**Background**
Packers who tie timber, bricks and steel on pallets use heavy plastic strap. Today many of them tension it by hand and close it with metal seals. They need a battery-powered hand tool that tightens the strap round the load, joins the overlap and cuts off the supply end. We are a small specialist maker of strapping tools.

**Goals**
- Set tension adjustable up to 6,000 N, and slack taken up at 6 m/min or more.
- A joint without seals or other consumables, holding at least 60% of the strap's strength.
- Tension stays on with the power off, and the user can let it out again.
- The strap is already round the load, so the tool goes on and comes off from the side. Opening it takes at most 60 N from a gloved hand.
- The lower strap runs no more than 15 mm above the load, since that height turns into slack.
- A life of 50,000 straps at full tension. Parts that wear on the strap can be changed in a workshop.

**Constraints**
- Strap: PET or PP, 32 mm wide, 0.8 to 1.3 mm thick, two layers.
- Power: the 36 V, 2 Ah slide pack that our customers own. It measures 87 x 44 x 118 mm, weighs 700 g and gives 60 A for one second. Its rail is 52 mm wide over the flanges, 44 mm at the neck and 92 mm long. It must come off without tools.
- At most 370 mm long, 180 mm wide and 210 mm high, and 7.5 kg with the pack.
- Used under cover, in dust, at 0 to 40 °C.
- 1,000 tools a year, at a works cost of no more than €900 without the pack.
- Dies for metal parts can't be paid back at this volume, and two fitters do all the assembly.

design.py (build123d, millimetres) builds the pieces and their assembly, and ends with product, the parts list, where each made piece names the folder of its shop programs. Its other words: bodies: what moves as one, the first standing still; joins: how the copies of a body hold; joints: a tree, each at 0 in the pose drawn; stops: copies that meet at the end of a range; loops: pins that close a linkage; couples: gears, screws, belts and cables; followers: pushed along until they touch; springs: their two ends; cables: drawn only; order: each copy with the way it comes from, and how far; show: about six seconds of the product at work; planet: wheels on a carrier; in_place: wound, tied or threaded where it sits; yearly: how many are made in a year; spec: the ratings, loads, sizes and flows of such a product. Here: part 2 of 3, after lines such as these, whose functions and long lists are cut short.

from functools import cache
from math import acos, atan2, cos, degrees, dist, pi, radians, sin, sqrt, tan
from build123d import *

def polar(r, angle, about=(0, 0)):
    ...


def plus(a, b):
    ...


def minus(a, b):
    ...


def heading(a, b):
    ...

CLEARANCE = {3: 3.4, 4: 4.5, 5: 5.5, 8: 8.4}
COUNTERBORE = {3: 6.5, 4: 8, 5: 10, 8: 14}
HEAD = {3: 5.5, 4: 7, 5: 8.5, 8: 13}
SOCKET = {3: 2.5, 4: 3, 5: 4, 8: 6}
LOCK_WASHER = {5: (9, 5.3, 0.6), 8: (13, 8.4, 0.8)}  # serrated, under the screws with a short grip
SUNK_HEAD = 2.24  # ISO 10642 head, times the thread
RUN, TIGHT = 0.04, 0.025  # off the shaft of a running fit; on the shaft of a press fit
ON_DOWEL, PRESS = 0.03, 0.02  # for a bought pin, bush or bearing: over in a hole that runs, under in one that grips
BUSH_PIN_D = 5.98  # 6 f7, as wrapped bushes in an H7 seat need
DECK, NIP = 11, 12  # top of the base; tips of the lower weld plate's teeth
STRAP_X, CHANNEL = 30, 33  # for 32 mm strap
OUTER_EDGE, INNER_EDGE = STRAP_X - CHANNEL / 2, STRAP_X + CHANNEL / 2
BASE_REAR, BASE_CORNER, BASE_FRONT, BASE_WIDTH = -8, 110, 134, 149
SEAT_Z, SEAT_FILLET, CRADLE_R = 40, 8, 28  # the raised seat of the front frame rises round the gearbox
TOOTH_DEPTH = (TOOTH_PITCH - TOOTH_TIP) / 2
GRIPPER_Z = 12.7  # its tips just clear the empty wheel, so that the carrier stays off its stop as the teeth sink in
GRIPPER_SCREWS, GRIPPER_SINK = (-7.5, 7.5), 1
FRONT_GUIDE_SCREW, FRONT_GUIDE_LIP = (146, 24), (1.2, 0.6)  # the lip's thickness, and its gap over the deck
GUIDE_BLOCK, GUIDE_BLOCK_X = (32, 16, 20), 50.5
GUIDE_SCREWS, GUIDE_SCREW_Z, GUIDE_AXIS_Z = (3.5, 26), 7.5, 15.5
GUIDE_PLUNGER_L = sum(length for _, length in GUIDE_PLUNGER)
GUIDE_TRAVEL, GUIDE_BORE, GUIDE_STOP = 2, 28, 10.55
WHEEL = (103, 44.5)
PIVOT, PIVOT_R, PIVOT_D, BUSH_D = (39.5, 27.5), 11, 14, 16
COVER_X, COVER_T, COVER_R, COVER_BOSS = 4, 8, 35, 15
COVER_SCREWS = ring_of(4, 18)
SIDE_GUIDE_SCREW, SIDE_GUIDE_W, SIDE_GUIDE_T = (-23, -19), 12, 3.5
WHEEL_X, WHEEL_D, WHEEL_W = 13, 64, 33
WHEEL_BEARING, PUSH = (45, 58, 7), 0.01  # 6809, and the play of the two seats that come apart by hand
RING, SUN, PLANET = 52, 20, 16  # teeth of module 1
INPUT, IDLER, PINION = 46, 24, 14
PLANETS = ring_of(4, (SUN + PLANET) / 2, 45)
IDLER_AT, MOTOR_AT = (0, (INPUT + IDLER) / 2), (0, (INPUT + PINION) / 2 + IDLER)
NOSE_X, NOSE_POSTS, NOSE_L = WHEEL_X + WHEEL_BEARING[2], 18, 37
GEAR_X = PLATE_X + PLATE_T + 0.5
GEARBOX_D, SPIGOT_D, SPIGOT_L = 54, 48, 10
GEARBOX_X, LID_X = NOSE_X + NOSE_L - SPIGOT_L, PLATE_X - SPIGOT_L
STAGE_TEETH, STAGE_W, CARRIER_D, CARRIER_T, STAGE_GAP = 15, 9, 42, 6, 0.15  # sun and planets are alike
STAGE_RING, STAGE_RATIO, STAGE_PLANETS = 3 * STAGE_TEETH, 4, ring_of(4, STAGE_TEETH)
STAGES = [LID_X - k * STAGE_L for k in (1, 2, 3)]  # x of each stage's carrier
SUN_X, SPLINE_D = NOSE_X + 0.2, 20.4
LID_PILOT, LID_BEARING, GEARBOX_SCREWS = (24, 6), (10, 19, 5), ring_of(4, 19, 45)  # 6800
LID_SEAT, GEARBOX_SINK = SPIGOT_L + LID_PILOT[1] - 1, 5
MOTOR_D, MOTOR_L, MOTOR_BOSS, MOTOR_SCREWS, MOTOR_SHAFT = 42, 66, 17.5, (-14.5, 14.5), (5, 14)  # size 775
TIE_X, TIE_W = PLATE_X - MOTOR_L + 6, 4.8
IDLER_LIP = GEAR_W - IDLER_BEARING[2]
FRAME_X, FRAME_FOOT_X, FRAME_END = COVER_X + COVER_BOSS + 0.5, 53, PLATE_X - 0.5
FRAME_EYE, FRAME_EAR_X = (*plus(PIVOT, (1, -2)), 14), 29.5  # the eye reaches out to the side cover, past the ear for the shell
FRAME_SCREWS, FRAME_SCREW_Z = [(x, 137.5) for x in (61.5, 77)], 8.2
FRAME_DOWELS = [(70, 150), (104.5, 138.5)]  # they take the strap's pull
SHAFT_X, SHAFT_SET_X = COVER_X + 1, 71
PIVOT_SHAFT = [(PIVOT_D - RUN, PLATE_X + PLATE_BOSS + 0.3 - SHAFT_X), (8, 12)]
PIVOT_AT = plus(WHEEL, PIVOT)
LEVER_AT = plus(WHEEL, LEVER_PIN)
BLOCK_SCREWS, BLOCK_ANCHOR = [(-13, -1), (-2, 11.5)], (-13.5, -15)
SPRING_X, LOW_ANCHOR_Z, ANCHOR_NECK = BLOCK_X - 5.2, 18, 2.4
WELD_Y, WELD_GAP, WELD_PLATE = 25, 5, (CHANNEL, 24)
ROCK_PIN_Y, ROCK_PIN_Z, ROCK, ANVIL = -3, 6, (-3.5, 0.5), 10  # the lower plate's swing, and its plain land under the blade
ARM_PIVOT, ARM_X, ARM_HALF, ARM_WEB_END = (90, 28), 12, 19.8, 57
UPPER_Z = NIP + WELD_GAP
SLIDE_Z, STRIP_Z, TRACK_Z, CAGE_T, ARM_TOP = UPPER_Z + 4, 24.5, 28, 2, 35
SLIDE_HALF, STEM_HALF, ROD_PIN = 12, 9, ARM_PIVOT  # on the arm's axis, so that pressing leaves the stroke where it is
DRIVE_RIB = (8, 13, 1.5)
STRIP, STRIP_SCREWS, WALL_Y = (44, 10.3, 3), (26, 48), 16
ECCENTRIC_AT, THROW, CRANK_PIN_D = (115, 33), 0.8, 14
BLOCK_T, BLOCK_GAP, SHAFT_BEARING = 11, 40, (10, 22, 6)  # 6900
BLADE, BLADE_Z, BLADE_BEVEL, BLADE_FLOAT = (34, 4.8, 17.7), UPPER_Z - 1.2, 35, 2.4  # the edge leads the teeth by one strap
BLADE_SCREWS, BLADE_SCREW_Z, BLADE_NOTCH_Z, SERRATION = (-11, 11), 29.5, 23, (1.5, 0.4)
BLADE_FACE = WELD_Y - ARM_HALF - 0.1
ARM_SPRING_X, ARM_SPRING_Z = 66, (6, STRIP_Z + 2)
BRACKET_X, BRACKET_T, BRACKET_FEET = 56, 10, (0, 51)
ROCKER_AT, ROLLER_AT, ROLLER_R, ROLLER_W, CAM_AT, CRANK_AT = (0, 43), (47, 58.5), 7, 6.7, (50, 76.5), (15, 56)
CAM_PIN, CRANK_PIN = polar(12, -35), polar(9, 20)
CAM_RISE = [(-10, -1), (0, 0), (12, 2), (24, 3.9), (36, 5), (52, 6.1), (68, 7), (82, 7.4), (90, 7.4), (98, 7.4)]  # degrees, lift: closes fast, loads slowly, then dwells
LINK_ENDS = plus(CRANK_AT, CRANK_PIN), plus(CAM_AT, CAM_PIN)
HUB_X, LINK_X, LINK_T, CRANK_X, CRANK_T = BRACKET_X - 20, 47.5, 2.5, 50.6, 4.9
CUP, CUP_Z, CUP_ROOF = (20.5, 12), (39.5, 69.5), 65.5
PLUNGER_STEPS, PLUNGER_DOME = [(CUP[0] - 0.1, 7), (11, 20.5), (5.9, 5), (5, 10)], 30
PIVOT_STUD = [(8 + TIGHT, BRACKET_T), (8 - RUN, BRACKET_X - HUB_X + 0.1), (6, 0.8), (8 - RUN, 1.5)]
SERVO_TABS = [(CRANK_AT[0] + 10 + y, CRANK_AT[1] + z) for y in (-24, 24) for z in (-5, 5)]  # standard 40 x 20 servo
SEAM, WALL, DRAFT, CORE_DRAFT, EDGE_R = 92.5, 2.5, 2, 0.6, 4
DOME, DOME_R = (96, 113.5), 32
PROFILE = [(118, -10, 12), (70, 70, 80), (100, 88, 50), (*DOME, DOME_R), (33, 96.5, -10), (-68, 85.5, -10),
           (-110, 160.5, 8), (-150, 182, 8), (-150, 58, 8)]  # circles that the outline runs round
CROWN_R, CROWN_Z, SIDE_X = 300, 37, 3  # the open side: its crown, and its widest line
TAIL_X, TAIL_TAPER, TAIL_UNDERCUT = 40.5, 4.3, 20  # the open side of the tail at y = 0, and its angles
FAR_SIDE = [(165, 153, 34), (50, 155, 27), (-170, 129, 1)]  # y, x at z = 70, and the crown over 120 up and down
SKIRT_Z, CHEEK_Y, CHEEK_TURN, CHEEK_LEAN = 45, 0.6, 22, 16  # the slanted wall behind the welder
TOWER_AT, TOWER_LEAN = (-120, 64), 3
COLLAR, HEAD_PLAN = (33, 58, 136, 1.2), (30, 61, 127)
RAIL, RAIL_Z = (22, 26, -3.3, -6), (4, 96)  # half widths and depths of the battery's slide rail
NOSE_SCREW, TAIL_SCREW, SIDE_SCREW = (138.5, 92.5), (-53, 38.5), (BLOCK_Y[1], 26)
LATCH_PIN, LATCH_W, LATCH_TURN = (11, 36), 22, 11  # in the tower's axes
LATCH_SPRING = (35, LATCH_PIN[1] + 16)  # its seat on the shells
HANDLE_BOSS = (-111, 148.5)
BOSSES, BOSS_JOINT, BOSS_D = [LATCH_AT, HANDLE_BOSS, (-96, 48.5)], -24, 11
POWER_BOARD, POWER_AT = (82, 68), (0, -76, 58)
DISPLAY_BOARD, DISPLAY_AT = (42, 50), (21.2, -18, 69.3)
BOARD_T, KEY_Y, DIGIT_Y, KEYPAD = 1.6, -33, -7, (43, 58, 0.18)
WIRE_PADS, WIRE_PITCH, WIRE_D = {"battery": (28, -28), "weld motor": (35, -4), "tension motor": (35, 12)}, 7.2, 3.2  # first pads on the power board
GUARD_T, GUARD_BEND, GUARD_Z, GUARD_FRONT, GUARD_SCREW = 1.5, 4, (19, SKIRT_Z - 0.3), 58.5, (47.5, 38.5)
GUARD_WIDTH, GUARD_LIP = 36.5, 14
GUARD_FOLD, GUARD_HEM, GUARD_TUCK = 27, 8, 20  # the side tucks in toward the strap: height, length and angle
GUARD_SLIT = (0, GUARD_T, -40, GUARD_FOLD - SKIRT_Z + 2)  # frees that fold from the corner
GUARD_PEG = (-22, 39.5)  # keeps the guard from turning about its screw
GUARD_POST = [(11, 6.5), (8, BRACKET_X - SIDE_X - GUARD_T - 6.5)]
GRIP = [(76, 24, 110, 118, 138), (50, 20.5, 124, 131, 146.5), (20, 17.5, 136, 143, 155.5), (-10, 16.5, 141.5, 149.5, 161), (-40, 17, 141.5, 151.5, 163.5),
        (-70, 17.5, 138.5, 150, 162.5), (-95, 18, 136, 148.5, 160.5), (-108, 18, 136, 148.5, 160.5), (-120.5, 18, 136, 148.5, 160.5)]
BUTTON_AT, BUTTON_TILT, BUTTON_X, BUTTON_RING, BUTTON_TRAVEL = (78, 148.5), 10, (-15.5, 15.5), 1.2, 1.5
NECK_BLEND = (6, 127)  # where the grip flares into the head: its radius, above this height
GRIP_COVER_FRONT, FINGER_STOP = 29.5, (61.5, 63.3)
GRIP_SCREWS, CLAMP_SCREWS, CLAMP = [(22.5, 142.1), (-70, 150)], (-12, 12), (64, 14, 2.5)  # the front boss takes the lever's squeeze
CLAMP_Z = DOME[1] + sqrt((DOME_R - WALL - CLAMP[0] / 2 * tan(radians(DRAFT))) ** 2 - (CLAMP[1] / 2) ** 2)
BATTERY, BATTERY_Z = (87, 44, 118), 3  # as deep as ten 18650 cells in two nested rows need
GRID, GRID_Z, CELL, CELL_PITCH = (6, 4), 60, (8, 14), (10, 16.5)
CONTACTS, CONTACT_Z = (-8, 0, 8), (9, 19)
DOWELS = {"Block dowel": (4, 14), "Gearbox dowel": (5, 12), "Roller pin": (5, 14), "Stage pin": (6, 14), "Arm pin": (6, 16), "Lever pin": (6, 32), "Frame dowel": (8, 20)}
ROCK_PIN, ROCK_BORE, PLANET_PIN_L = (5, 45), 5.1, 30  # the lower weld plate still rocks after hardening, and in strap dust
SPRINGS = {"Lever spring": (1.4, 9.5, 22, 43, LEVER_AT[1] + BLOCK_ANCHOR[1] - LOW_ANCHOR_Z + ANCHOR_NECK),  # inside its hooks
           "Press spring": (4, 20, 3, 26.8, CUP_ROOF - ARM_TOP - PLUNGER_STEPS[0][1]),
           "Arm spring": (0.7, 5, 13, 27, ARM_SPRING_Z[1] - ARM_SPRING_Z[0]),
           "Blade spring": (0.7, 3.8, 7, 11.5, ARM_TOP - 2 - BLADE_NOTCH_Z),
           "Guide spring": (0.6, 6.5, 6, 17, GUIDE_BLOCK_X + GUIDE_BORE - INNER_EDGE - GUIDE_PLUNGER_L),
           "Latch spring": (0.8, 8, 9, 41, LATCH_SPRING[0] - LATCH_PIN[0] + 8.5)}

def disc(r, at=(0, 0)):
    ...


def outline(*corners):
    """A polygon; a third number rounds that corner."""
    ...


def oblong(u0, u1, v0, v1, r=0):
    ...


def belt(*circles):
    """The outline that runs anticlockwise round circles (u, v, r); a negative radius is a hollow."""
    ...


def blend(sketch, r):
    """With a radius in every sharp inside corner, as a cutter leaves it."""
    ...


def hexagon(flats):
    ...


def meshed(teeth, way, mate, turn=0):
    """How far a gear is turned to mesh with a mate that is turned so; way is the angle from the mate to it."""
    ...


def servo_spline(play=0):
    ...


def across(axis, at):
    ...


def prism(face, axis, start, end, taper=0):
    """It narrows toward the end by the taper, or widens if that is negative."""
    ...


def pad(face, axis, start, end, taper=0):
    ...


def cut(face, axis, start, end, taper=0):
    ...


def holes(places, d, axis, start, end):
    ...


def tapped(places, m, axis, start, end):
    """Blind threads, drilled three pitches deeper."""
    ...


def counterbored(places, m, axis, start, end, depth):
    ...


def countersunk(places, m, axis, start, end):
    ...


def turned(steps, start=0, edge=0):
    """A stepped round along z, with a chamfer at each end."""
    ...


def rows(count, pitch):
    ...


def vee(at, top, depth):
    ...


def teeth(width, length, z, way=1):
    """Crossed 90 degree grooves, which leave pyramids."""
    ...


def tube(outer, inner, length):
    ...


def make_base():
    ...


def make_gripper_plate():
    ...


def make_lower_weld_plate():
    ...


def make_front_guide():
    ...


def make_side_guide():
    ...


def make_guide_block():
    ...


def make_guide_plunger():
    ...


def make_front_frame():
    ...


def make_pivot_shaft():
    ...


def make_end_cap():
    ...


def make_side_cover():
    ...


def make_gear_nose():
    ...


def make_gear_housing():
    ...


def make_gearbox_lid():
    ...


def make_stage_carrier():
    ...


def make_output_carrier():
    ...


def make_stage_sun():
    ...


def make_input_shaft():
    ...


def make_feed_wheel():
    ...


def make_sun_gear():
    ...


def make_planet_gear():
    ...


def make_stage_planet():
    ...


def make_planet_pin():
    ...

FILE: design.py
def make_weld_arm():
    """About the middle of the weld."""
    pivot, nose, inner = (ARM_PIVOT[0] - STRAP_X, ARM_PIVOT[1]), ARM_X - STRAP_X, SLIDE_HALF + 0.1
    end, blade = pivot[0] + 7, BLADE_FACE - BLADE[1] / 2 - WELD_Y
    with BuildPart() as part:
        pad(outline((nose, -ARM_HALF), (-4.2, -ARM_HALF, 1.6), (-4.2, -ARM_HALF - 6, 2), (4.2, -ARM_HALF - 6, 2), (4.2, -ARM_HALF, 1.6), (end, -ARM_HALF), (end, -inner),
                    (ARM_WEB_END - STRAP_X, -inner, 3.5), (ARM_WEB_END - STRAP_X, inner, 3.5), (end, inner), (end, ARM_HALF), (nose, ARM_HALF)), "Z", pivot[1] - 6, ARM_TOP)
        cut(oblong(nose, pivot[0] - 10, -30, 30), "Z", 0, STRIP_Z)
        cut(oblong(nose, end, -inner, inner), "Z", 0, TRACK_Z + CAGE_T)
        cut(oblong(-6, 6, -30, -ARM_HALF), "Z", 0, 28)
        holes([pivot], 6 + ON_DOWEL, "Y", -ARM_HALF, ARM_HALF)
        holes([(0, blade)], 4.2, "Z", 28, ARM_TOP - 2)
        holes([(ARM_SPRING_X - STRAP_X, y) for y in (-WALL_Y, WALL_Y)], 5.5, "Z", STRIP_Z, ARM_SPRING_Z[1])
        holes([(x - STRAP_X, y) for x in STRIP_SCREWS for y in (-WALL_Y, WALL_Y)], 3, "Z", 0, ARM_TOP)
        tapped([(x, BLADE_SCREW_Z) for x in BLADE_SCREWS], 3, "Y", -ARM_HALF, -ARM_HALF + 5.5)
    return part.part

def make_slide():
    pin, half = (ROD_PIN[0] - STRAP_X, ROD_PIN[1]), CHANNEL / 2
    with BuildPart() as part:
        pad(oblong(-half - 1, half + 6, -SLIDE_HALF, SLIDE_HALF), "Z", STRIP_Z + 0.2, TRACK_Z + 1)
        pad(oblong(-half - 1, pin[0] + 6, -STEM_HALF, STEM_HALF), "Z", SLIDE_Z, TRACK_Z + 1)
        pad(oblong(pin[0] - 6, pin[0] + 6, -STEM_HALF, STEM_HALF), "Z", SLIDE_Z, pin[1] + 5.5)
        pad(oblong(*DRIVE_RIB[:2], -STEM_HALF, STEM_HALF), "Z", SLIDE_Z - DRIVE_RIB[2] + 0.2, SLIDE_Z)
        cut(oblong(1 - half, half - 1, -SLIDE_HALF, SLIDE_HALF), "Z", TRACK_Z, TRACK_Z + 1)
        cut(oblong(pin[0] - 9, pin[0] + 15, -4.15, 4.15, 3.5), "Z", SLIDE_Z, ARM_TOP)
        holes([pin], BUSH_PIN_D - PRESS, "Y", -STEM_HALF, STEM_HALF)
        holes([(0, 0)], 4, "Z", SLIDE_Z, TRACK_Z)
    return part.part


def make_slide_pin():
    return make_pin(BUSH_PIN_D, 2 * STEM_HALF)


def make_strip():
    length, width, thick = STRIP
    with BuildPart() as part:
        pad(oblong(-length / 2, length / 2, ARM_HALF - WALL_Y - width, ARM_HALF - WALL_Y, 1), "Z", 0, thick)
        countersunk([(x, 0) for x in rows(2, STRIP_SCREWS[1] - STRIP_SCREWS[0])], 3, "Z", 0, thick)
    return part.part


def make_upper_weld_plate():
    (width, length), thick = WELD_PLATE, SLIDE_Z - UPPER_Z
    with BuildPart() as part:
        pad(oblong(-width / 2, width / 2, -length / 2, length / 2, 2), "Z", 0, thick)
        teeth(width, length, 0, -1)
        cut(oblong(DRIVE_RIB[0] - 0.03, DRIVE_RIB[1] + 0.03, -length, length), "Z", thick - DRIVE_RIB[2], thick)
        countersunk([(0, 0)], 4, "Z", TOOTH_DEPTH, thick)
        holes([(0, 0)], 10.5, "Z", 0, TOOTH_DEPTH)
    return part.part


def blade_blank():
    width, thick, height = BLADE
    with BuildPart() as part:
        pad(outline((-width / 2, 0), (width / 2, 0), (width / 2, height, 2), (6, height), (6, BLADE_NOTCH_Z - BLADE_Z, 2),
                    (-6, BLADE_NOTCH_Z - BLADE_Z, 2), (-6, height), (-width / 2, height, 2)), "Y", -thick, 0)
        for x in BLADE_SCREWS:
            cut(belt((x, BLADE_SCREW_Z - BLADE_Z - BLADE_FLOAT, 2.05), (x, BLADE_SCREW_Z - BLADE_Z - 0.05, 2.05)), "Y", -thick, 0)
    return part.part


def make_blade():
    """The edge lies along x; the flat, serrated face is y = 0."""
    (width, thick, height), (pitch, depth) = BLADE, SERRATION
    with BuildPart() as part:
        add(blade_blank())
        add([prism(vee(x, 0, depth), "Z", 0, height) for x in rows(21, pitch)], mode=Mode.SUBTRACT)
        cut(outline((0, 0), (-thick, thick / tan(radians(BLADE_BEVEL))), (-thick, 0)), "X", -width, width)
    return part.part


# Weld press
def make_bracket():
    (y, z), (rear, front) = CRANK_AT, BRACKET_FEET
    with BuildPart() as part:
        pad(outline((rear - 5, DECK), (rear + 4.5, DECK), (rear + 4.5, 36.5, 3.5), (front - 5.5, 36.5, 3.5), (front - 5.5, DECK), (front + 6.5, DECK),
                    (front + 6.5, CAM_AT[1] + 7.5, 7), (CAM_AT[0] - 6, CAM_AT[1] + 7.5, 5), (30, 72, 6), (rear - 5, 72, 6), (rear - 5, 48, 6), (TAIL_SCREW[0] - 5.5, TAIL_SCREW[1] + 5, 4),
                    (TAIL_SCREW[0] - 5.5, TAIL_SCREW[1] - 5, 4), (rear - 5, 33, 6)), "X", 0, BRACKET_T)
        cut(oblong(y - 11, y + 31, z - 11, z + 11, 3.2), "X", 0, BRACKET_T)
        holes([ROCKER_AT, CAM_AT], 8, "X", 0, BRACKET_T)
        holes([GUARD_PEG], 6, "X", 0, BRACKET_T)
        holes([TAIL_SCREW, GUARD_SCREW], 4, "X", 0, BRACKET_T)
        holes(SERVO_TABS, 3, "X", 0, BRACKET_T)
        tapped([(BRACKET_T / 2, y) for y in BRACKET_FEET], 5, "Z", DECK, DECK + 9)
    return part.part


def make_pivot_stud():
    with BuildPart() as part:
        turned(PIVOT_STUD, edge=0.4)
    return part.part


def make_crank():
    with BuildPart() as part:
        pad(belt((0, 0, 6), (*CRANK_PIN, 4)), "Z", 0, CRANK_T)
        cut(outline(*servo_spline(0.02)), "Z", 0, CRANK_T)
        holes([CRANK_PIN], 3, "Z", 0, CRANK_T)
    return part.part


def make_link():
    length = dist(*LINK_ENDS)
    with BuildPart() as part:
        pad(belt((0, 0, 4), (7.5, -6.5, -5.2), (length - 7.5, -7.5, -5.2), (length, 0, 4), (length - 7.5, 7.5, -5.2), (7.5, 8.5, -5.2)), "Z", 0, LINK_T)
        holes([(0, 0), (length, 0)], 4, "Z", 0, LINK_T)
    return part.part


def make_cam():
    rest, start = dist(CAM_AT, ROLLER_AT), heading(CAM_AT, ROLLER_AT)
    path = Edge.make_spline([polar(rest + lift, start + angle) for angle, lift in CAM_RISE])  # of the roller's centre
    lobe = Edge.make_spline([path @ (k / 30) + (path % (k / 30)).rotate(Axis.Z, 90) * ROLLER_R for k in range(31)])
    back = Wire.make_polygon([lobe @ 1, polar(6, 70), polar(6, 180), lobe @ 0], close=False)
    with BuildPart() as part:
        pad(blend(Face(Wire([lobe, *back.edges()])) + disc(6.5), 2), "Z", 0, LINK_X - HUB_X - 0.1)
        pad(disc(6.5), "Z", 0, BRACKET_X - HUB_X - 0.2)
        holes([(0, 0)], 8, "Z", 0, 20)
        holes([CAM_PIN], 3, "Z", 0, 20)
    return part.part

def make_rocker():
    """About its pivot; x from the middle of the weld."""
    (bore, r), hub = CUP, HUB_X - STRAP_X
    y, roller = WELD_Y - ROCKER_AT[0], minus(ROLLER_AT, ROCKER_AT)
    mouth, top, roof = (z - ROCKER_AT[1] for z in (*CUP_Z, CUP_ROOF))
    cup = outline((y - r, mouth), (y + r, mouth + 1.8), (y + r, top - 4), (y + r - 4, top), (y - r, top))
    fork = belt((*roller, 5), (y + r - 4, top - 8, 4), (y + r - 4, 2.5, 4), (y + r + 3.7, 4, -3.5))
    with BuildPart() as part:
        pad(cup, "X", -r, r)
        pad(belt((0, 0, 7), (y - r + 4, mouth + 4.5, 4), (y - r + 4, 20, 4), (y - r - 3.5, 17, -3.5)), "X", hub, r)
        pad(disc(7), "X", hub, BRACKET_X - STRAP_X - 0.2)
        pad(fork, "X", hub - 4, hub + 10)
        cut(oblong(hub, hub + 7, roller[0] - ROLLER_R - 1, 60), "Z", mouth, top)
        holes([(0, 0)], 8, "X", hub, 30)
        holes([roller], 5 - PRESS, "X", -r, 30)
        holes([(0, y)], bore, "Z", mouth, roof)
        holes([(0, y)], 6, "Z", roof, top)
    return part.part


def make_roller():
    return tube(2 * ROLLER_R, 5 + RUN, ROLLER_W)


def make_plunger():
    with BuildPart() as part:
        turned(PLUNGER_STEPS, edge=0.5)
        revolve(Plane.XZ * (oblong(0, CUP[0], 0, 3) - disc(PLUNGER_DOME, (0, PLUNGER_DOME))), Axis.Z, mode=Mode.SUBTRACT)
    return part.part


# Housing
TOWER = Pos(0, *TOWER_AT) * Rot(X=TOWER_LEAN)
DECK_FOOT, DECK_TOP = PROFILE[5], PROFILE[4]
KEYPAD_SEAT = Pos(0, *DECK_FOOT[:2]) * Rot(X=heading(DECK_FOOT, DECK_TOP)) * Pos(0, 23, DECK_FOOT[2] + 0.2)

def behind(solid, point, normal, wall):
    """What lies more than wall behind a plane."""
    return solid.split(Plane(point, z_dir=normal).offset(-wall), Keep.BOTTOM)


def tail_side(solid, wall, lean=0):
    return behind(solid, (TAIL_X - SEAM, 0, SKIRT_Z - 2), (-cos(radians(TAIL_TAPER)), -sin(radians(TAIL_TAPER)), -tan(radians(lean))), wall)


def flanks(hand, wall):
    """The body as seen from above and from the front."""
    if hand > 0:
        sections = []
        for y, x, crown in FAR_SIDE:
            x -= SEAM + wall * 1.02
            low, high = (x - crown, -50), (x - crown, 190)
            arc = Edge.make_spline([low, (x, 70), high])
            sections.append(across("Y", y) * Wire([arc, *Wire.make_polygon([high, (x - crown, 210), (-10, 210), (-10, -50), low], close=False).edges()]))
        return Solid.make_loft(sections)
    room = prism(oblong(-110, 10, -180, 170), "Z", -20, 200)
    crown = room & prism(disc(CROWN_R - wall, (SIDE_X - SEAM + CROWN_R, CROWN_Z)), "Y", -180, 170)
    corner, cheek = (SIDE_X - SEAM, CHEEK_Y, SKIRT_Z), Rot(X=-CHEEK_LEAN) * Rot(Z=-CHEEK_TURN) * Pos(0, -1, 0)
    body = (behind(crown, corner, cheek.position, wall) + tail_side(room, wall)).solid()
    for near, r in ((corner, 7 - wall), ((TAIL_X - SEAM, -15, SKIRT_Z), 10 + wall)):
        body = body.fillet(r, [body.edges().sort_by_distance(near)[0]])
    return body


def dome(hand, wall, draft=DRAFT):
    return prism(belt(*[(y, z, r - wall) for y, z, r in PROFILE]), "X", 0, hand * 95, draft)


def rounded(solid, r, where=lambda middle: abs(middle.X) > 0.1):
    """With a fillet on its sharp edges, except at the seam."""
    normals = {}
    for face in solid.faces():
        for edge in face.edges():
            normals.setdefault(edge, []).append(face.normal_at(edge @ 0.5))
    return solid.fillet(r, [edge for edge, (a, b) in normals.items() if a.dot(b) < 0.9 and where(edge @ 0.5)])


def inset(u0, u1, v0, v1, wall, r=0):
    return oblong(u0 + wall, u1 - wall, v0 + wall, v1 - wall, r and max(r - wall, 0.5))


@cache
def housing(hand, wall):
    """Half of the body, wall inside its skin; hand is -1 on the open side."""
    body = rounded((dome(hand, wall) & flanks(hand, wall)).solid(), EDGE_R - wall)
    body = behind(body, TOWER.position, (Rot(X=TOWER_LEAN) * Pos(hand * tan(radians(CORE_DRAFT)), -1, 0)).position, wall)
    if hand < 0:
        undercut = prism(oblong(-70, 0, -130, -23.5), "Z", 0, SKIRT_Z - 1)
        body -= undercut - tail_side(undercut, wall, TAIL_UNDERCUT)
    shelf = prism(belt((-96, 39, 3.5 - wall), (-92, 51, 3.5 - wall), (-140, 51, 3.5 - wall), (-139, 45, 3.5 - wall)), "X", 0, hand * 52, 1)
    shelf = behind(shelf, (hand * 47.5, -90, 0), (hand, -0.2, 0), wall) if hand < 0 else behind(shelf, (50.5, -90, 0), (1, -0.25, 0), wall)
    belly = prism(inset(-86, BASE_REAR + 3, 7, 45, wall, 7), "X", 0, hand * ((47.5 if hand > 0 else 5) - wall), 1)  # round the weld motor
    rail = TOWER * prism(inset(RAIL[3], 8, *RAIL_Z, wall), "X", 0, hand * (RAIL[0] - wall), CORE_DRAFT)
    return (body + (rounded(shelf, 2 - wall) if wall < 2 else shelf) + belly + rail).solid()


def collar(hand, draft=CORE_DRAFT):
    half, rear, front, high = COLLAR
    plan = outline((0, rear - 0.6), (hand * half, rear, 19), (hand * half, front, 5), (0, front + 1))
    return dome(hand, -high, draft) & prism(plan, "Z", 100, 160)


def spring_seat(wall):
    y, z = LATCH_SPRING
    return TOWER * prism(disc(4.3 + wall, (0, z)), "Y", y - 8, y + wall)


def openings(hand):
    """What the core leaves open in the wall; each widens toward the seam."""
    notch = lambda face, depth: prism(face, "X", -hand * 3, hand * depth, CORE_DRAFT)
    y, z = PIVOT_AT
    found = [spring_seat(0), notch(oblong(70, 105, 122, 160), 26), notch(oblong(36, 72, 97.5, 140), 9.5),
             TOWER * notch(oblong(-10, -1, 56, 68), LATCH_W / 2 + 0.4), TOWER * notch(oblong(-10, -1, *CONTACT_Z), 12.2),
             TOWER * notch(oblong(30, 45, 19.4, 29), LATCH_W / 2 + 0.4), *(prism(grip_section(GRIP[-1], side, -0.4, 1), "Y", -110, -90) for side in (-1, 1))]
    if hand < 0:
        arch = outline((-25.5, -30), (170, -30), (170, z + PIVOT_R + 3), (61, z + PIVOT_R + 3, 38.5), (61, SKIRT_Z + 1), (-25.5, SKIRT_Z + 1))
        return found + [notch(arch, 100)]
    return found + [notch(oblong(BASE_REAR - 1, 170, -30, DECK + 1), 70), notch(oblong(BASE_REAR - 1.5, 20, 0, 50), 46), notch(oblong(110, 170, 0, z + PIVOT_R), GEAR_X - SEAM),
                    notch(belt((y, z, PIVOT_R + 1.5), (170, z, PIVOT_R + 1.5)), 70),
                    notch(oblong(KEY_Y - 6, KEY_Y + 6, 72, 90), 39), notch(oblong(DIGIT_Y - 8, DIGIT_Y + 8, 72, 90), 33)]  # keypad


def fixings(hand):
    """Screws into the chassis: place (y, z), and x of the face that the boss bears on."""
    if hand < 0:
        return [(NOSE_SCREW, FRAME_EAR_X - SEAM), (TAIL_SCREW, BRACKET_X - SEAM)]
    return [(NOSE_SCREW, FRAME_END - SEAM), (SIDE_SCREW, ECCENTRIC_AT[0] + 20 - SEAM)]


def screw_wells(hand):
    """Counterbores and screw holes, which the cavity forms."""
    wells = []
    for at, x in fixings(hand):
        wells += [prism(disc(4, at), "X", x + hand * 3, hand * 95, -CORE_DRAFT), prism(disc(2.25, at), "X", x, x + hand * 3)]
    for at in BOSSES * (hand > 0):
        wells += [prism(disc(3.5, at), "X", BOSS_JOINT + 3, 95, -CORE_DRAFT), prism(disc(1.9, at), "X", BOSS_JOINT, BOSS_JOINT + 3)]
    return wells


def board_channel(hand, y, z, way, reach, length=26):
    """A rib with a slot that takes the edge of a board."""
    u = sorted((y - way * 2, y + way * 2.2))
    slot = sorted((y - way * 5, y + way * 0.2))
    return (prism(oblong(*u, z - 2, z + BOARD_T + 2), "X", hand * (reach - length), hand * 70, -CORE_DRAFT)
            - prism(oblong(*slot, z - 0.05, z + BOARD_T + 0.05), "X", hand * (reach + 0.2), hand * (reach - length - 1), -CORE_DRAFT))


def ribs(hand):
    rear, edge = DISPLAY_AT[1] - DISPLAY_BOARD[1] / 2, DISPLAY_AT[0] + DISPLAY_BOARD[0] / 2
    found = [prism(belt((*at, 6), (*plus(at, (7, 2.5)), 4.5)) if (at, hand) == (NOSE_SCREW, -1) else disc(6, at), "X", x, hand * 95, -CORE_DRAFT) for at, x in fixings(hand)]
    if hand > 0:
        found += [prism(disc(BOSS_D / 2, at), "X", BOSS_JOINT, 70, -CORE_DRAFT) for at in BOSSES]
        found += [board_channel(1, DISPLAY_AT[1] + way * DISPLAY_BOARD[1] / 2, DISPLAY_AT[2], way, edge, 16) for way in (-1, 1)]
    else:
        found += [prism(disc(3.7, at), "X", BOSS_JOINT, -70, -CORE_DRAFT) - prism(disc(1.5, at), "X", BOSS_JOINT, BOSS_JOINT - 17, 0.5) for at in BOSSES]
        found += [board_channel(-1, rear, DISPLAY_AT[2], -1, 0, 6)]  # reaches over the seam, to back up the keys
    found += [prism(oblong(rear - 1.6, rear, DISPLAY_AT[2] + 3, 85), "X", (edge - 15) * (hand > 0), hand * 70, -CORE_DRAFT)]
    found += [board_channel(hand, POWER_AT[1] + way * POWER_BOARD[1] / 2, POWER_AT[2], way, POWER_BOARD[0] / 2) for way in (-1, 1)]
    return found


@cache
def make_shell(hand):
    inside = housing(hand, WALL / 3) + prism(oblong(-200, 200, 0, 200), "X", 0, -hand * 40)
    with BuildPart() as part:
        add(housing(hand, 0))
        add(collar(hand))
        add(TOWER * prism(oblong(RAIL[3], RAIL[2], *RAIL_Z), "X", 0, hand * RAIL[1], CORE_DRAFT))
        add(behind(spring_seat(2), (0, 0, 0), (-hand, 0, 0), 0))
        if hand > 0:  # nearly level, so that all keys lie close under the film
            add(KEYPAD_SEAT * prism(oblong(-1, KEYPAD[1] + 1, -4, 0), "X", 0, KEYPAD[0] + 1, CORE_DRAFT))
        add(housing(hand, WALL), mode=Mode.SUBTRACT)
        add(openings(hand), mode=Mode.SUBTRACT)
        add([rib & inside for rib in ribs(hand)])
        add(screw_wells(hand), mode=Mode.SUBTRACT)
    return part.part


def make_left_shell():
    return make_shell(-1)


def make_right_shell():
    return make_shell(1)


def grip_section(row, side, wall, past):
    """Across the upper (1) or lower (-1) half of the grip, wall inside its skin; it runs past the seam."""
    _, half, low, mid, top = row
    w, foot = half - wall, mid - side * past
    rise = (top if side > 0 else low) - side * wall * 1.05 - foot
    arch = [(w, foot), (w - 0.6, foot + 0.6 * rise), (w * 0.85, foot + 1.1 * rise), (0, foot + 1.2 * rise)]
    arch += [(-x, z) for x, z in arch[-2::-1]]
    return Face(Wire([Edge.make_bezier(*arch), Edge.make_line(arch[-1], arch[0])]))


def grip(side, wall):
    sections = [(row[0], row) for row in GRIP]
    sections[-1] = (GRIP[-1][0] - (wall == WALL), GRIP[-1])  # the room runs out at the open end
    return Solid.make_loft([across("Y", y) * grip_section(row, side, wall, 1.5 + wall).wire() for y, row in sections])


def seam_line(side, half):
    """All that lies under (-1) or over (1) the seam of the grip."""
    line, far = [(y, mid) for y, _, _, mid, _ in GRIP], 150 + side * 60
    ends = [line[-1], (line[-1][0] - 40, line[-1][1]), (line[-1][0] - 40, far), (line[0][0], far), line[0]]
    return prism(Face(Wire([Edge.make_spline(line), *Wire.make_polygon(ends, close=False).edges()])), "X", -half, half)


def under_grip():
    return seam_line(-1, 30) & prism(oblong(-23.5, 23.5, -170, 80), "Z", 80, 160, 1)


def head(wall):
    half, rear, front = HEAD_PLAN
    top = lambda y: BUTTON_AT[1] + (y - BUTTON_AT[0]) * tan(radians(BUTTON_TILT)) - wall
    brow = 100 - wall / 3
    roof = prism(outline((40, 100), (40, top(40)), (brow, top(brow), 14 - wall), (140, 127 - wall * 1.2), (140, 100)), "X", -40, 40)
    w, back, nose = half - wall, rear + wall, front - wall
    plan = outline((-w, back, 16 - wall), (w, back, 16 - wall), (w, nose, 8 - wall), (-w, nose, 8 - wall))
    return rounded((roof & prism(plan, "Z", 110, 165, 1.5)).solid(), 3.5 - wall, lambda middle: middle.Z > 120)


def handle_body(wall):
    with BuildPart() as part:
        add([head(wall), grip(1, wall)])
        fillet([edge for edge in part.edges(Select.NEW) if (edge @ 0.5).Z > NECK_BLEND[1] - wall], NECK_BLEND[0] + wall / 2)
    return part.part


BUTTONS = [Pos(x, *BUTTON_AT) * Rot(X=BUTTON_TILT) for x in BUTTON_X]
GRIP_BOSSES = [((0, y), z) for y, z in GRIP_SCREWS]


def handle_openings():
    """What the core leaves open."""
    return [under_grip(), *(collar(hand, 0) for hand in (-1, 1)), prism(disc(BOSS_D / 2 + 0.55, HANDLE_BOSS), "X", -22, 22),
            *(prism(disc(8.5, (x, BUTTON_AT[0] + 0.1)), "Z", 140, 156, 0.6) for x in BUTTON_X)]


def make_handle():
    bosses = [(at, z, 11.3) for at, z in GRIP_BOSSES] + [((x, DOME[0]), CLAMP_Z, 9.7) for x in CLAMP_SCREWS]
    with BuildPart() as part:
        add(handle_body(0))
        add([place * prism(disc(12.4), "Z", -2.2, BUTTON_RING, 14) for place in BUTTONS])
        add([handle_body(WALL), *handle_openings()], mode=Mode.SUBTRACT)
        add((prism(oblong(-30, 30, *FINGER_STOP), "Z", 150, 115, CORE_DRAFT) & handle_body(WALL / 2)) - under_grip())  # keeps fingers out of the lever's slot
        for at, z, height in bosses:
            pad(disc(3, at), "Z", z, z + height, -1)
            cut(disc(1.2, at), "Z", z, z + 8.7, 0.5)
    return part.part


def grip_cover_openings():
    return [seam_line(1, 30), prism(oblong(-30, 30, GRIP_COVER_FRONT, 90), "Z", 100, 170, -1), prism(disc(BOSS_D / 2 + 0.55, HANDLE_BOSS), "X", -22, 22)]


def grip_cover_wells():
    return [well for at, z in GRIP_BOSSES for well in (prism(disc(3, at), "Z", z - 2, z - 15, -2), prism(disc(1.6, at), "Z", z - 2, z))]


def make_grip_cover():
    with BuildPart() as part:
        add(grip(-1, 0))
        add([grip(-1, WALL), *grip_cover_openings()], mode=Mode.SUBTRACT)
        add([prism(disc(4.8, at), "Z", z, z - 20, -1) & grip(-1, WALL / 2) for at, z in GRIP_BOSSES])
        add(grip_cover_wells(), mode=Mode.SUBTRACT)
    return part.part


def make_clamp_plate():
    length, width, thick = CLAMP
    with BuildPart() as part:
        pad(oblong(-length / 2, length / 2, -width / 2, width / 2, 3), "Z", 0, thick)
        holes([(x, 0) for x in CLAMP_SCREWS], 3.2, "Z", 0, thick)
    return part.part


HOOK = [(-17.2, 23.6), (-20, 21.2), (-20, 22.2), (-15, 31)]  # from the latch's pin; its ramp starts 2 inside the rail


def make_latch():
    arm = outline((-7.5, 3), (-4.5, 6), (-8.5, 12), (-8.5, HOOK[-1][1], 2), *HOOK[::-1], (-11.5, 26, 1), (-11.5, 11))
    thumb = outline((5, -6), (10, -10.2), (36.6, -10.2), (31.5, 5), (28.9, 4), (32.6, -7.2), (11, -7.2), (7.5, -3))
    ridges = [disc(0.7, (35.8 - 1.1 * k, -7.9 + 3.3 * k)) for k in range(4)]
    with BuildPart() as part:
        for hand in (-1, 1):
            for face in (disc(8.6), arm, thumb, *ridges):
                pad(face, "X", 0, hand * LATCH_W / 2, CORE_DRAFT)
            cut(disc(BOSS_D / 2 + 0.55), "X", 0, hand * LATCH_W / 2, -CORE_DRAFT)
        pad(disc(2.8, (0, LATCH_SPRING[1] - LATCH_PIN[1])), "Y", -9, -4.5)
    return part.part


GUARD_CORNERS = [(0, 0), (GUARD_WIDTH, -GUARD_WIDTH * tan(radians(CHEEK_TURN)))]


def make_guard():
    """About the corner between the side and the slanted wall, at the shell's lower edge."""
    (a, b), t, r = GUARD_CORNERS, GUARD_T, GUARD_BEND
    inward, end = (t, t * tan(radians(90 - CHEEK_TURN) / 2)), b[1] - GUARD_LIP
    fold = GUARD_FOLD - SKIRT_Z
    knee = (0, fold - 2 * t * tan(radians(GUARD_TUCK / 2)))
    toe = polar(GUARD_HEM, GUARD_TUCK - 90, knee)
    section = outline((0, 80), (*a, r + t), (*b, r), (b[0], end), (b[0] + t, end), (*plus(b, inward), r + t), (*plus(a, inward), r), (t, 80))
    with BuildPart() as part:
        add(Rot(X=-CHEEK_LEAN) * prism(section, "Z", -50, 30))
        add(prism(oblong(-60, GUARD_FRONT - CHEEK_Y, *(z - SKIRT_Z for z in GUARD_Z)), "X", -5, 50), mode=Mode.INTERSECT)
        cut(oblong(0, GUARD_FRONT, -40, fold) + oblong(*GUARD_SLIT), "X", 0, t)
        pad(outline((0, fold + 1), (*knee, 2 * t), toe, polar(t, GUARD_TUCK, toe), (t, (fold + knee[1]) / 2, t), (t, fold + 1)), "Y", GUARD_SLIT[1], GUARD_FRONT - CHEEK_Y)
        holes([minus(GUARD_SCREW, (CHEEK_Y, SKIRT_Z))], COUNTERBORE[4], "X", 0, t)
    return part.part


def make_guard_post():
    with BuildPart() as part:
        turned(GUARD_POST)
        counterbored([(0, 0)], 4, "Z", 0, BRACKET_X, 4.5)
    return part.part


def make_keypad():
    with BuildPart() as part:
        pad(oblong(0, KEYPAD[0], 0, KEYPAD[1], 5), "Z", 0, KEYPAD[2])
    return part.part


def make_board(size, wires=()):
    with BuildPart() as part:
        pad(oblong(-size[0] / 2, size[0] / 2, -size[1] / 2, size[1] / 2), "Z", 0, BOARD_T)
        for at in wires:
            cut(disc(1.5, at), "Z", 0, BOARD_T)
    return part.part


def make_power_board():
    return make_board(POWER_BOARD, [(x - k * WIRE_PITCH, y) for name, (x, y) in WIRE_PADS.items() for k in range(3 if name == "battery" else 2)])


def make_display_board():
    return make_board(DISPLAY_BOARD)


def make_spring(name):
    wire, outer, _, _, fitted = SPRINGS[name]
    return tube(outer, outer - 2 * wire, fitted)


# Bought parts
def battery_body(skin):
    (width, depth, height), sides = BATTERY, []
    for x, crown in ((skin - width / 2, 1), (0, 0), (width / 2 - skin, 1)):
        back, top, low = skin - depth + crown, height - skin - 4.5 * crown, BATTERY_Z + skin + crown
        sides.append(across("X", x) * outline((10, low), (back, low + 7, 7 - skin), (back, top - 7, 7 - skin), (-12, top, 16), (10, top)).wire())
    return behind(rounded(Solid.make_loft(sides), 5.5 - skin, lambda middle: abs(middle.X) > 30 and middle.Y < 9), (0, -0.3, 0), (0, 1, 0), 0)

def make_battery():
    (width, depth, height), half = BATTERY, BATTERY[0] / 2
    face, cells = -depth - 2, [(x, GRID_Z + z) for x in rows(GRID[0], CELL_PITCH[0]) for z in rows(GRID[1], CELL_PITCH[1])]
    panel = outline((-31, GRID_Z - 37, 5), (0, GRID_Z - 40, 150), (31, GRID_Z - 37, 5), (31, GRID_Z + 37, 5), (0, GRID_Z + 40, 150), (-31, GRID_Z + 37, 5))
    grooves = [prism(oblong(-32, 32, y - 0.7, y + 0.7), "Z", 100, 125) for y in (-12, -17.5, -23, -28.5)] + [prism(oblong(-0.4, 0.4, -depth - 5, 0), "Z", 0, 125)]
    with BuildPart() as part:
        add(battery_body(0))
        add([groove - battery_body(0.8) for groove in grooves], mode=Mode.SUBTRACT)
        add(battery_body(-0.6) & prism(oblong(-50, 50, GRID_Z - 27, GRID_Z + 27), "Y", -depth - 5, -depth + 8))  # wings of the cooling panel
        pad(panel, "Y", face, -depth + 4)
        add([prism(oblong(x - CELL[0] / 2, x + CELL[0] / 2, z - CELL[1] / 2, z + CELL[1] / 2), "Y", face, face + 4, 8) for x, z in cells], mode=Mode.SUBTRACT)
        for hand in (-1, 1):
            for z in (GRID_Z - 30.5, GRID_Z + 30.5):
                cut(oblong(hand * 34.5 - 3, hand * 34.5 + 3, z - 2.5, z + 2.5, 1), "Y", face, -depth + 4)  # clips
            pad(outline((-2, 24), (-21, 32), (-21, 90), (-2, 102)), "X", hand * (half - 1), hand * (half + 1))  # grip pad
            for y in (-14, -16.5, -19):
                cut(oblong(y - 0.5, y + 0.5, 20, 105), "X", hand * (half + 0.3), hand * (half + 1))
            holes([(-6, z) for z in (36, 58, 68, 78, 88)], 2.5, "X", hand * (half + 0.3), hand * (half + 1))
            holes([(-8, height - 11), (-depth + 8.5, height - 16), (-8, BATTERY_Z + 8), (-depth + 9, BATTERY_Z + 13)], 6, "X", hand * (half - 7), hand * half)
        cut(oblong(-RAIL[0] - 0.2, RAIL[0] + 0.2, 0, RAIL_Z[1]), "Y", RAIL[3], 0)
        cut(oblong(-RAIL[1] - 0.2, RAIL[1] + 0.2, 0, RAIL_Z[1]), "Y", RAIL[3] - 0.3, RAIL[2] + 0.05)
        cut(oblong(-14.5, 14.5, 0, CONTACT_Z[1] + 2.5), "Y", -12.5, RAIL[3])
        for x in CONTACTS:
            cut(oblong(x - 0.4, x + 0.4, 0, CONTACT_Z[1] + 14), "Y", -12.5, -7)
        cut(Pos(*LATCH_PIN) * outline((-16, 24.1), (-21, 19.8), (-21, 32), (-16, 32)), "X", -LATCH_W / 2 - 0.5, LATCH_W / 2 + 0.5)
    return part.part


def make_contact_block():
    low, high = CONTACT_Z
    with BuildPart() as part:
        pad(oblong(-12, 12, low + 0.2, high - 0.2), "Y", -12, -1.4)
        pad(oblong(-14, 14, low - 2, high + 2), "Y", -12, RAIL[3] - 0.05)
        pad(oblong(-14, 14, low - 2, high + 2), "Y", RAIL[3] + WALL + 0.25, -1.4)
        for x in CONTACTS:
            pad(oblong(x - 0.4, x + 0.4, high, high + 13), "Y", -12, -7.5)
            pad(oblong(x - 0.4, x + 0.4, low + 2, high - 2), "Y", -1.4, 4)
    return part.part


def make_button():
    with BuildPart() as part:
        turned([(16, 18), (21, 1.6)], -18)  # M16 x 1
        holes([(0, 0)], 12.1, "Z", -6, 1.6)
        holes([(0, 0)], 17.1, "Z", 0.4, 1.6)
        for y in (-3, 3):
            pad(oblong(-1.4, 1.4, y - 0.3, y + 0.3), "Z", -22, -18)
    return part.part


def make_button_cap():
    with BuildPart() as part:
        turned([(12, 6), (17, 1.2)], 0.4 + BUTTON_TRAVEL - 6)
    return part.part

def make_motor():
    with BuildPart() as part:
        turned([(MOTOR_D, MOTOR_L), (MOTOR_BOSS, 4.5)], -MOTOR_L, 0.5)
        holes([(0, 0)], MOTOR_SHAFT[0] + RUN, "Z", -MOTOR_L, 4.5)
        holes([(x, 0) for x in MOTOR_SCREWS], 4, "Z", -6, 0)
        for x in MOTOR_SCREWS:
            pad(oblong(x - 0.3, x + 0.3, -2.4, 2.4), "Z", -MOTOR_L - 5, -MOTOR_L)
    return part.part


def make_motor_shaft(d, length, tang=None):
    with BuildPart() as part:
        turned([(d, length + MOTOR_L + 1)], -MOTOR_L - 1, 0.3)  # its rear end bears the press that fits the pinion
        if tang:
            for way in (-1, 1):
                cut(oblong(*sorted((way * tang[0] / 2, way * d)), -d, d), "Z", length - tang[1], length)
    return part.part


def make_cable_tie():
    r = MOTOR_D / 2
    with BuildPart() as part:
        pad(belt((0, 0, r + 1.2), (-r, 0, 5.2)), "X", 0, TIE_W)
        pad(oblong(-3.5, 3.5, r + 0.5, r + 5.5, 1), "X", -1.3, TIE_W + 1.3)
        cut(belt((0, 0, r), (-r, 0, 4)), "X", -2, TIE_W + 2)
    return part.part


def make_servo():
    with BuildPart() as part:
        pad(oblong(-10, 30, -10, 10, 2), "Z", 0, 38)
        pad(oblong(-17.5, 37.5, -10, 10, 1), "Z", BRACKET_T, BRACKET_T + 2.5)
        holes([minus(p, CRANK_AT) for p in SERVO_TABS], CLEARANCE[3], "Z", 0, 20)
        holes([(0, 0)], 6 + RUN, "Z", 0, 15)
    return part.part


def make_servo_shaft():
    with BuildPart() as part:
        pad(outline(*servo_spline()), "Z", 0.2, CRANK_T)
        turned([(8, BRACKET_X - CRANK_X - CRANK_T - 0.1), (6, 15)], CRANK_T)
        holes([(0, 0)], 3, "Z", 0, 8)
    return part.part


def make_roller_cage():
    with BuildPart() as part:
        pad(oblong(-15, 15, -11.5, 11.5), "Z", 0.3, CAGE_T - 0.3)
        for x in rows(7, 4):
            pad(disc(CAGE_T / 2, (x, CAGE_T / 2)), "Y", -10, 10)
    return part.part


def make_cap_screw(m, length):
    with BuildPart() as part:
        turned([(m, length), (HEAD[m], m)], -length, 0.1 * m)
        cut(hexagon(SOCKET[m]), "Z", 0.45 * m, m)
    return part.part


def make_sunk_screw(m, length):
    r = SUNK_HEAD * m / 2
    with BuildPart() as part:
        revolve(Plane.XZ * outline((0, -length), (0.4 * m, -length), (m / 2, 0.1 * m - length), (m / 2, m / 2 - r), (r, 0), (0, 0)), Axis.Z)
        cut(hexagon(0.63 * m), "Z", -0.44 * m, 0)
    return part.part


def make_set_screw(m, length):
    with BuildPart() as part:
        turned([(m, length)], -length, 0.1 * m)
        cut(hexagon(m / 2), "Z", -0.39 * length, 0)
    return part.part


def make_tapping_screw(d, length):
    with BuildPart() as part:
        revolve(Plane.XZ * outline((0, -length), (0.1 * d, -length), (d / 2, 0.8 * d - length), (d / 2, 0), (0.95 * d, 0), (0.95 * d, 0.48 * d), (0.62 * d, 0.83 * d), (0, 0.83 * d)), Axis.Z)
        for a, b in ((0.5 * d, 0.1 * d), (0.1 * d, 0.5 * d)):
            cut(oblong(-a, a, -b, b), "Z", 0.38 * d, d)
    return part.part


def make_shoulder_screw(d, length, m, thread):
    with BuildPart() as part:
        turned([(m, thread), (d - RUN, length), (1.625 * d, 0.7 * d)], -thread, 0.3)
        cut(hexagon(d / 2), "Z", length + 0.25 * d, length + d)
    return part.part


def make_pin(d, length):
    with BuildPart() as part:
        turned([(d, length)], edge=0.1 * d)
    return part.part


def make_pull_dowel():
    with BuildPart() as part:
        add(make_pin(*ROCK_PIN))
        holes([(0, 0)], 3, "Z", 0, 6)
    return part.part


def make_anchor_pin():
    with BuildPart() as part:
        turned([(4, 12.3), (ANCHOR_NECK, 1.4), (4, 2.3)], edge=0.3)
    return part.part


def make_e_clip(groove, outer, thick):
    with BuildPart() as part:
        pad(disc(outer / 2) - disc(groove / 2), "Z", 0, thick)
        cut(outline((0, -0.38 * groove), (outer, -0.5 * groove), (outer, 0.5 * groove), (0, 0.38 * groove)), "Z", 0, thick)
    return part.part


def make_locknut():
    with BuildPart() as part:
        pad(hexagon(8), "Z", 0, 4.7)
        pad(disc(3.7), "Z", 4.7, 6.2)
        holes([(0, 0)], 5, "Z", 0, 6.2)
    return part.part


def make_bearing_ring(bearing, outer):
    bore, outside, width = bearing
    split = bore + 0.32 * (outside - bore)
    return tube(outside, split + 0.1, width) if outer else tube(split, bore, width)


# Places
def aim(x, y, z, way):
    """At a point, with the piece's z along an axis such as "-Y"."""
    along = Vector([(-1 if way[0] == "-" else 1) * (way[1] == a) for a in "XYZ"])
    return Location(Plane((x, y, z), x_dir=(0, 1, 0) if way[1] == "X" else (1, 0, 0), z_dir=along))


def side(x, at, turn=0):
    return aim(x, *at, "+X") * Rot(Z=turn)


def on_wheel(at):
    return plus(WHEEL, at)


SHELLS = Pos(SEAM)
BATTERY_PLACE = SHELLS * TOWER
LATCH_PLACE = BATTERY_PLACE * Pos(0, *LATCH_PIN)
BUTTON_PLACES = [SHELLS * place * Pos(Z=BUTTON_RING) for place in BUTTONS]
REAR_FACE, FRONT_FACE = WELD_Y - BLOCK_GAP / 2, WELD_Y + BLOCK_GAP / 2
GUIDE_Y, BLADE_Y = BASE_REAR - GUIDE_BLOCK[1] / 2, BLADE_FACE - BLADE[1] / 2
ANCHOR_AT = plus(LEVER_AT, BLOCK_ANCHOR)
STRIP_X = sum(STRIP_SCREWS) / 2
ECCENTRIC = (ECCENTRIC_AT[0], WELD_Y, ECCENTRIC_AT[1])
BIG_END = (ECCENTRIC_AT[0] + THROW, WELD_Y, ECCENTRIC_AT[1])
SMALL_END = (ROD_PIN[0], WELD_Y, ROD_PIN[1])
SPRING_PLACES = {"Lever spring": [Pos(SPRING_X, ANCHOR_AT[0], LOW_ANCHOR_Z - ANCHOR_NECK / 2)],
                 "Press spring": [Pos(STRAP_X, WELD_Y, ARM_TOP + PLUNGER_STEPS[0][1])],
                 "Arm spring": [Pos(ARM_SPRING_X, WELD_Y + y, ARM_SPRING_Z[0]) for y in (-WALL_Y, WALL_Y)],
                 "Blade spring": [Pos(STRAP_X, BLADE_Y, BLADE_NOTCH_Z)],
                 "Guide spring": [aim(INNER_EDGE + GUIDE_PLUNGER_L, GUIDE_Y, GUIDE_AXIS_Z, "+X")],
                 "Latch spring": [LATCH_PLACE * aim(0, -8.5, LATCH_SPRING[1] - LATCH_PIN[1], "+Y")]}

if __name__ == "__main__":
    cap, sunk, dowel, spring = cache(make_cap_screw), cache(make_sunk_screw), cache(lambda name: make_pin(*DOWELS[name])), cache(make_spring)
    tapping, shoulder, ring = cache(make_tapping_screw), cache(make_shoulder_screw), cache(make_bearing_ring)
    planet, motor, strip, stud = make_planet_gear(), make_motor(), make_strip(), make_pivot_stud()
    weld_motor = aim(ECCENTRIC_AT[0], REAR_FACE - BLOCK_T, ECCENTRIC_AT[1], "+Y") * Rot(Z=90)
    wheel_bearings = [side(x, WHEEL) for x in (WHEEL_X, WHEEL_X + WHEEL_W - WHEEL_BEARING[2])]
    shaft_bearings = [aim(ECCENTRIC_AT[0], y, ECCENTRIC_AT[1], way) for y, way in ((REAR_FACE, "-Y"), (FRONT_FACE, "+Y"))]
    lid_bearings = [side(LID_X + LID_SEAT - k * LID_BEARING[2], WHEEL) for k in (1, 2)]
    idler_bearing, idler_turn = side(GEAR_X + IDLER_LIP, on_wheel(IDLER_AT)), meshed(IDLER, 90, INPUT)
    stage_planet, stage_carrier, stage_sun = make_stage_planet(), make_stage_carrier(), make_stage_sun()
    planet_pin, planet_bush = make_planet_pin(), tube(8 + PRESS, BUSH_PIN_D + RUN, 15)
    rod = aim(*SMALL_END, "-Y") * Rot(Z=heading(ROD_PIN, BIG_END[::2]))
    assembly = Compound(children=[
        Location() * make_base(),  # Base-1
        Pos(STRAP_X, WHEEL[0], GRIPPER_Z) * make_gripper_plate(),  # Gripper plate-1
        *[aim(STRAP_X, WHEEL[0] + y, GRIPPER_SINK, "-Z") * sunk(4, 10) for y in GRIPPER_SCREWS],  # Gripper screw
        Pos(STRAP_X, WELD_Y, ROCK_PIN_Z) * make_lower_weld_plate(),  # Lower weld plate-1
        aim(STRAP_X, ROCK_PIN_Y, ROCK_PIN_Z, "+Y") * make_pull_dowel(),  # Rocking pin-1
        aim(STRAP_X, BASE_REAR, ROCK_PIN_Z, "-Y") * make_set_screw(6, 5),  # Rocking pin screw-1
        Pos(INNER_EDGE, *FRONT_GUIDE_SCREW) * make_front_guide(),  # Front guide-1
        aim(INNER_EDGE, *FRONT_GUIDE_SCREW, "-X") * sunk(4, 12),  # Front guide screw-1
        Pos(GUIDE_BLOCK_X, BASE_REAR) * make_guide_block(),  # Guide block-1
        side(INNER_EDGE, (GUIDE_Y, GUIDE_AXIS_Z)) * make_guide_plunger(),  # Guide plunger-1
        *[place * spring("Guide spring") for place in SPRING_PLACES["Guide spring"]],  # Guide spring
        aim(GUIDE_BLOCK_X + GUIDE_STOP, GUIDE_Y - 7.7, GUIDE_AXIS_Z, "-Y") * make_set_screw(3, 5),  # Guide stop screw-1
        *[aim(GUIDE_BLOCK_X + x, BASE_REAR - GUIDE_BLOCK[1], GUIDE_SCREW_Z, "-Y") * cap(4, 22) for x in GUIDE_SCREWS],  # Guide block screw
        Pos(FRAME_X, *WHEEL) * make_front_frame(),  # Front frame-1
        *[aim(x, y, FRAME_SCREW_Z, "-Z") * cap(8, 45) for x, y in FRAME_SCREWS],  # Frame screw
        *[Pos(*p, FRAME_SCREW_Z) * tube(*LOCK_WASHER[8]) for p in FRAME_SCREWS],  # Frame lock washer
        *[Pos(*p, SEAT_Z - DECK) * dowel("Frame dowel") for p in FRAME_DOWELS],  # Frame dowel
        side(SHAFT_X, PIVOT_AT) * make_pivot_shaft(),  # Pivot shaft-1
        aim(SHAFT_SET_X, PIVOT_AT[0] + PIVOT_R, PIVOT_AT[1], "+Y") * make_set_screw(4, 5),  # Pivot set screw-1
        *[side(x, PIVOT_AT) * tube(20, PIVOT_D + 0.1, 0.5) for x in (FRAME_X - 0.5, FRAME_END)],  # Shim
        side(SHAFT_X + PIVOT_SHAFT[0][1], PIVOT_AT) * make_end_cap(),  # End cap-1
        Pos(COVER_X, *WHEEL) * make_side_cover(),  # Side cover-1
        side(COVER_X, PIVOT_AT) * tube(BUSH_D, PIVOT_D, COVER_BOSS),  # Cover bush-1
        *[aim(COVER_X + 5.5, *on_wheel(p), "-X") * cap(5, 20) for p in COVER_SCREWS],  # Cover screw
        Pos(COVER_X, *on_wheel(SIDE_GUIDE_SCREW)) * make_side_guide(),  # Side guide-1
        aim(COVER_X, *on_wheel(SIDE_GUIDE_SCREW), "-X") * sunk(4, 8),  # Side guide screw-1
        side(WHEEL_X, WHEEL, 180 / RING) * make_feed_wheel(),  # Feed wheel-1
        *[place * ring(WHEEL_BEARING, False) for place in wheel_bearings],  # Wheel bearing inner
        *[place * ring(WHEEL_BEARING, True) for place in wheel_bearings],  # Wheel bearing outer
        side(NOSE_X, WHEEL) * make_gear_nose(),  # Gear nose-1
        *[side(NOSE_X + 0.2, on_wheel(p)) * planet for p in PLANETS],  # Planet gear
        *[side(NOSE_X + 1.5, on_wheel(p)) * planet_bush for p in PLANETS],  # Planet bush
        *[side(WHEEL_X + 1, on_wheel(p)) * planet_pin for p in PLANETS],  # Planet pin
        side(SUN_X, WHEEL) * make_sun_gear(),  # Sun gear-1
        side(GEARBOX_X, WHEEL) * make_gear_housing(),  # Gear housing-1
        *[side(x + SPIGOT_L / 2, WHEEL, 90 * k) * aim(GEARBOX_D / 2, 0, 0, "-X") * dowel("Gearbox dowel") for x in (GEARBOX_X, LID_X) for k in range(4)],  # Gearbox dowel
        *[side(x, WHEEL) * stage_carrier for x in STAGES[:2]],  # Stage carrier
        side(STAGES[2], WHEEL) * make_output_carrier(),  # Output carrier-1
        *[side(x, on_wheel(p)) * dowel("Stage pin") for x in STAGES for p in STAGE_PLANETS],  # Stage pin
        *[side(x + CARRIER_T + STAGE_GAP, on_wheel(p), meshed(STAGE_TEETH, heading((0, 0), p), STAGE_TEETH)) * stage_planet for x in STAGES for p in STAGE_PLANETS],  # Stage planet
        *[side(x + CARRIER_T + STAGE_GAP, WHEEL) * stage_sun for x in STAGES[1:]],  # Stage sun
        side(LID_X - STAGE_GAP - STAGE_W, WHEEL) * make_input_shaft(),  # Input shaft-1
        side(LID_X, WHEEL) * make_gearbox_lid(),  # Gearbox lid-1
        *[place * ring(LID_BEARING, False) for place in lid_bearings],  # Lid bearing inner
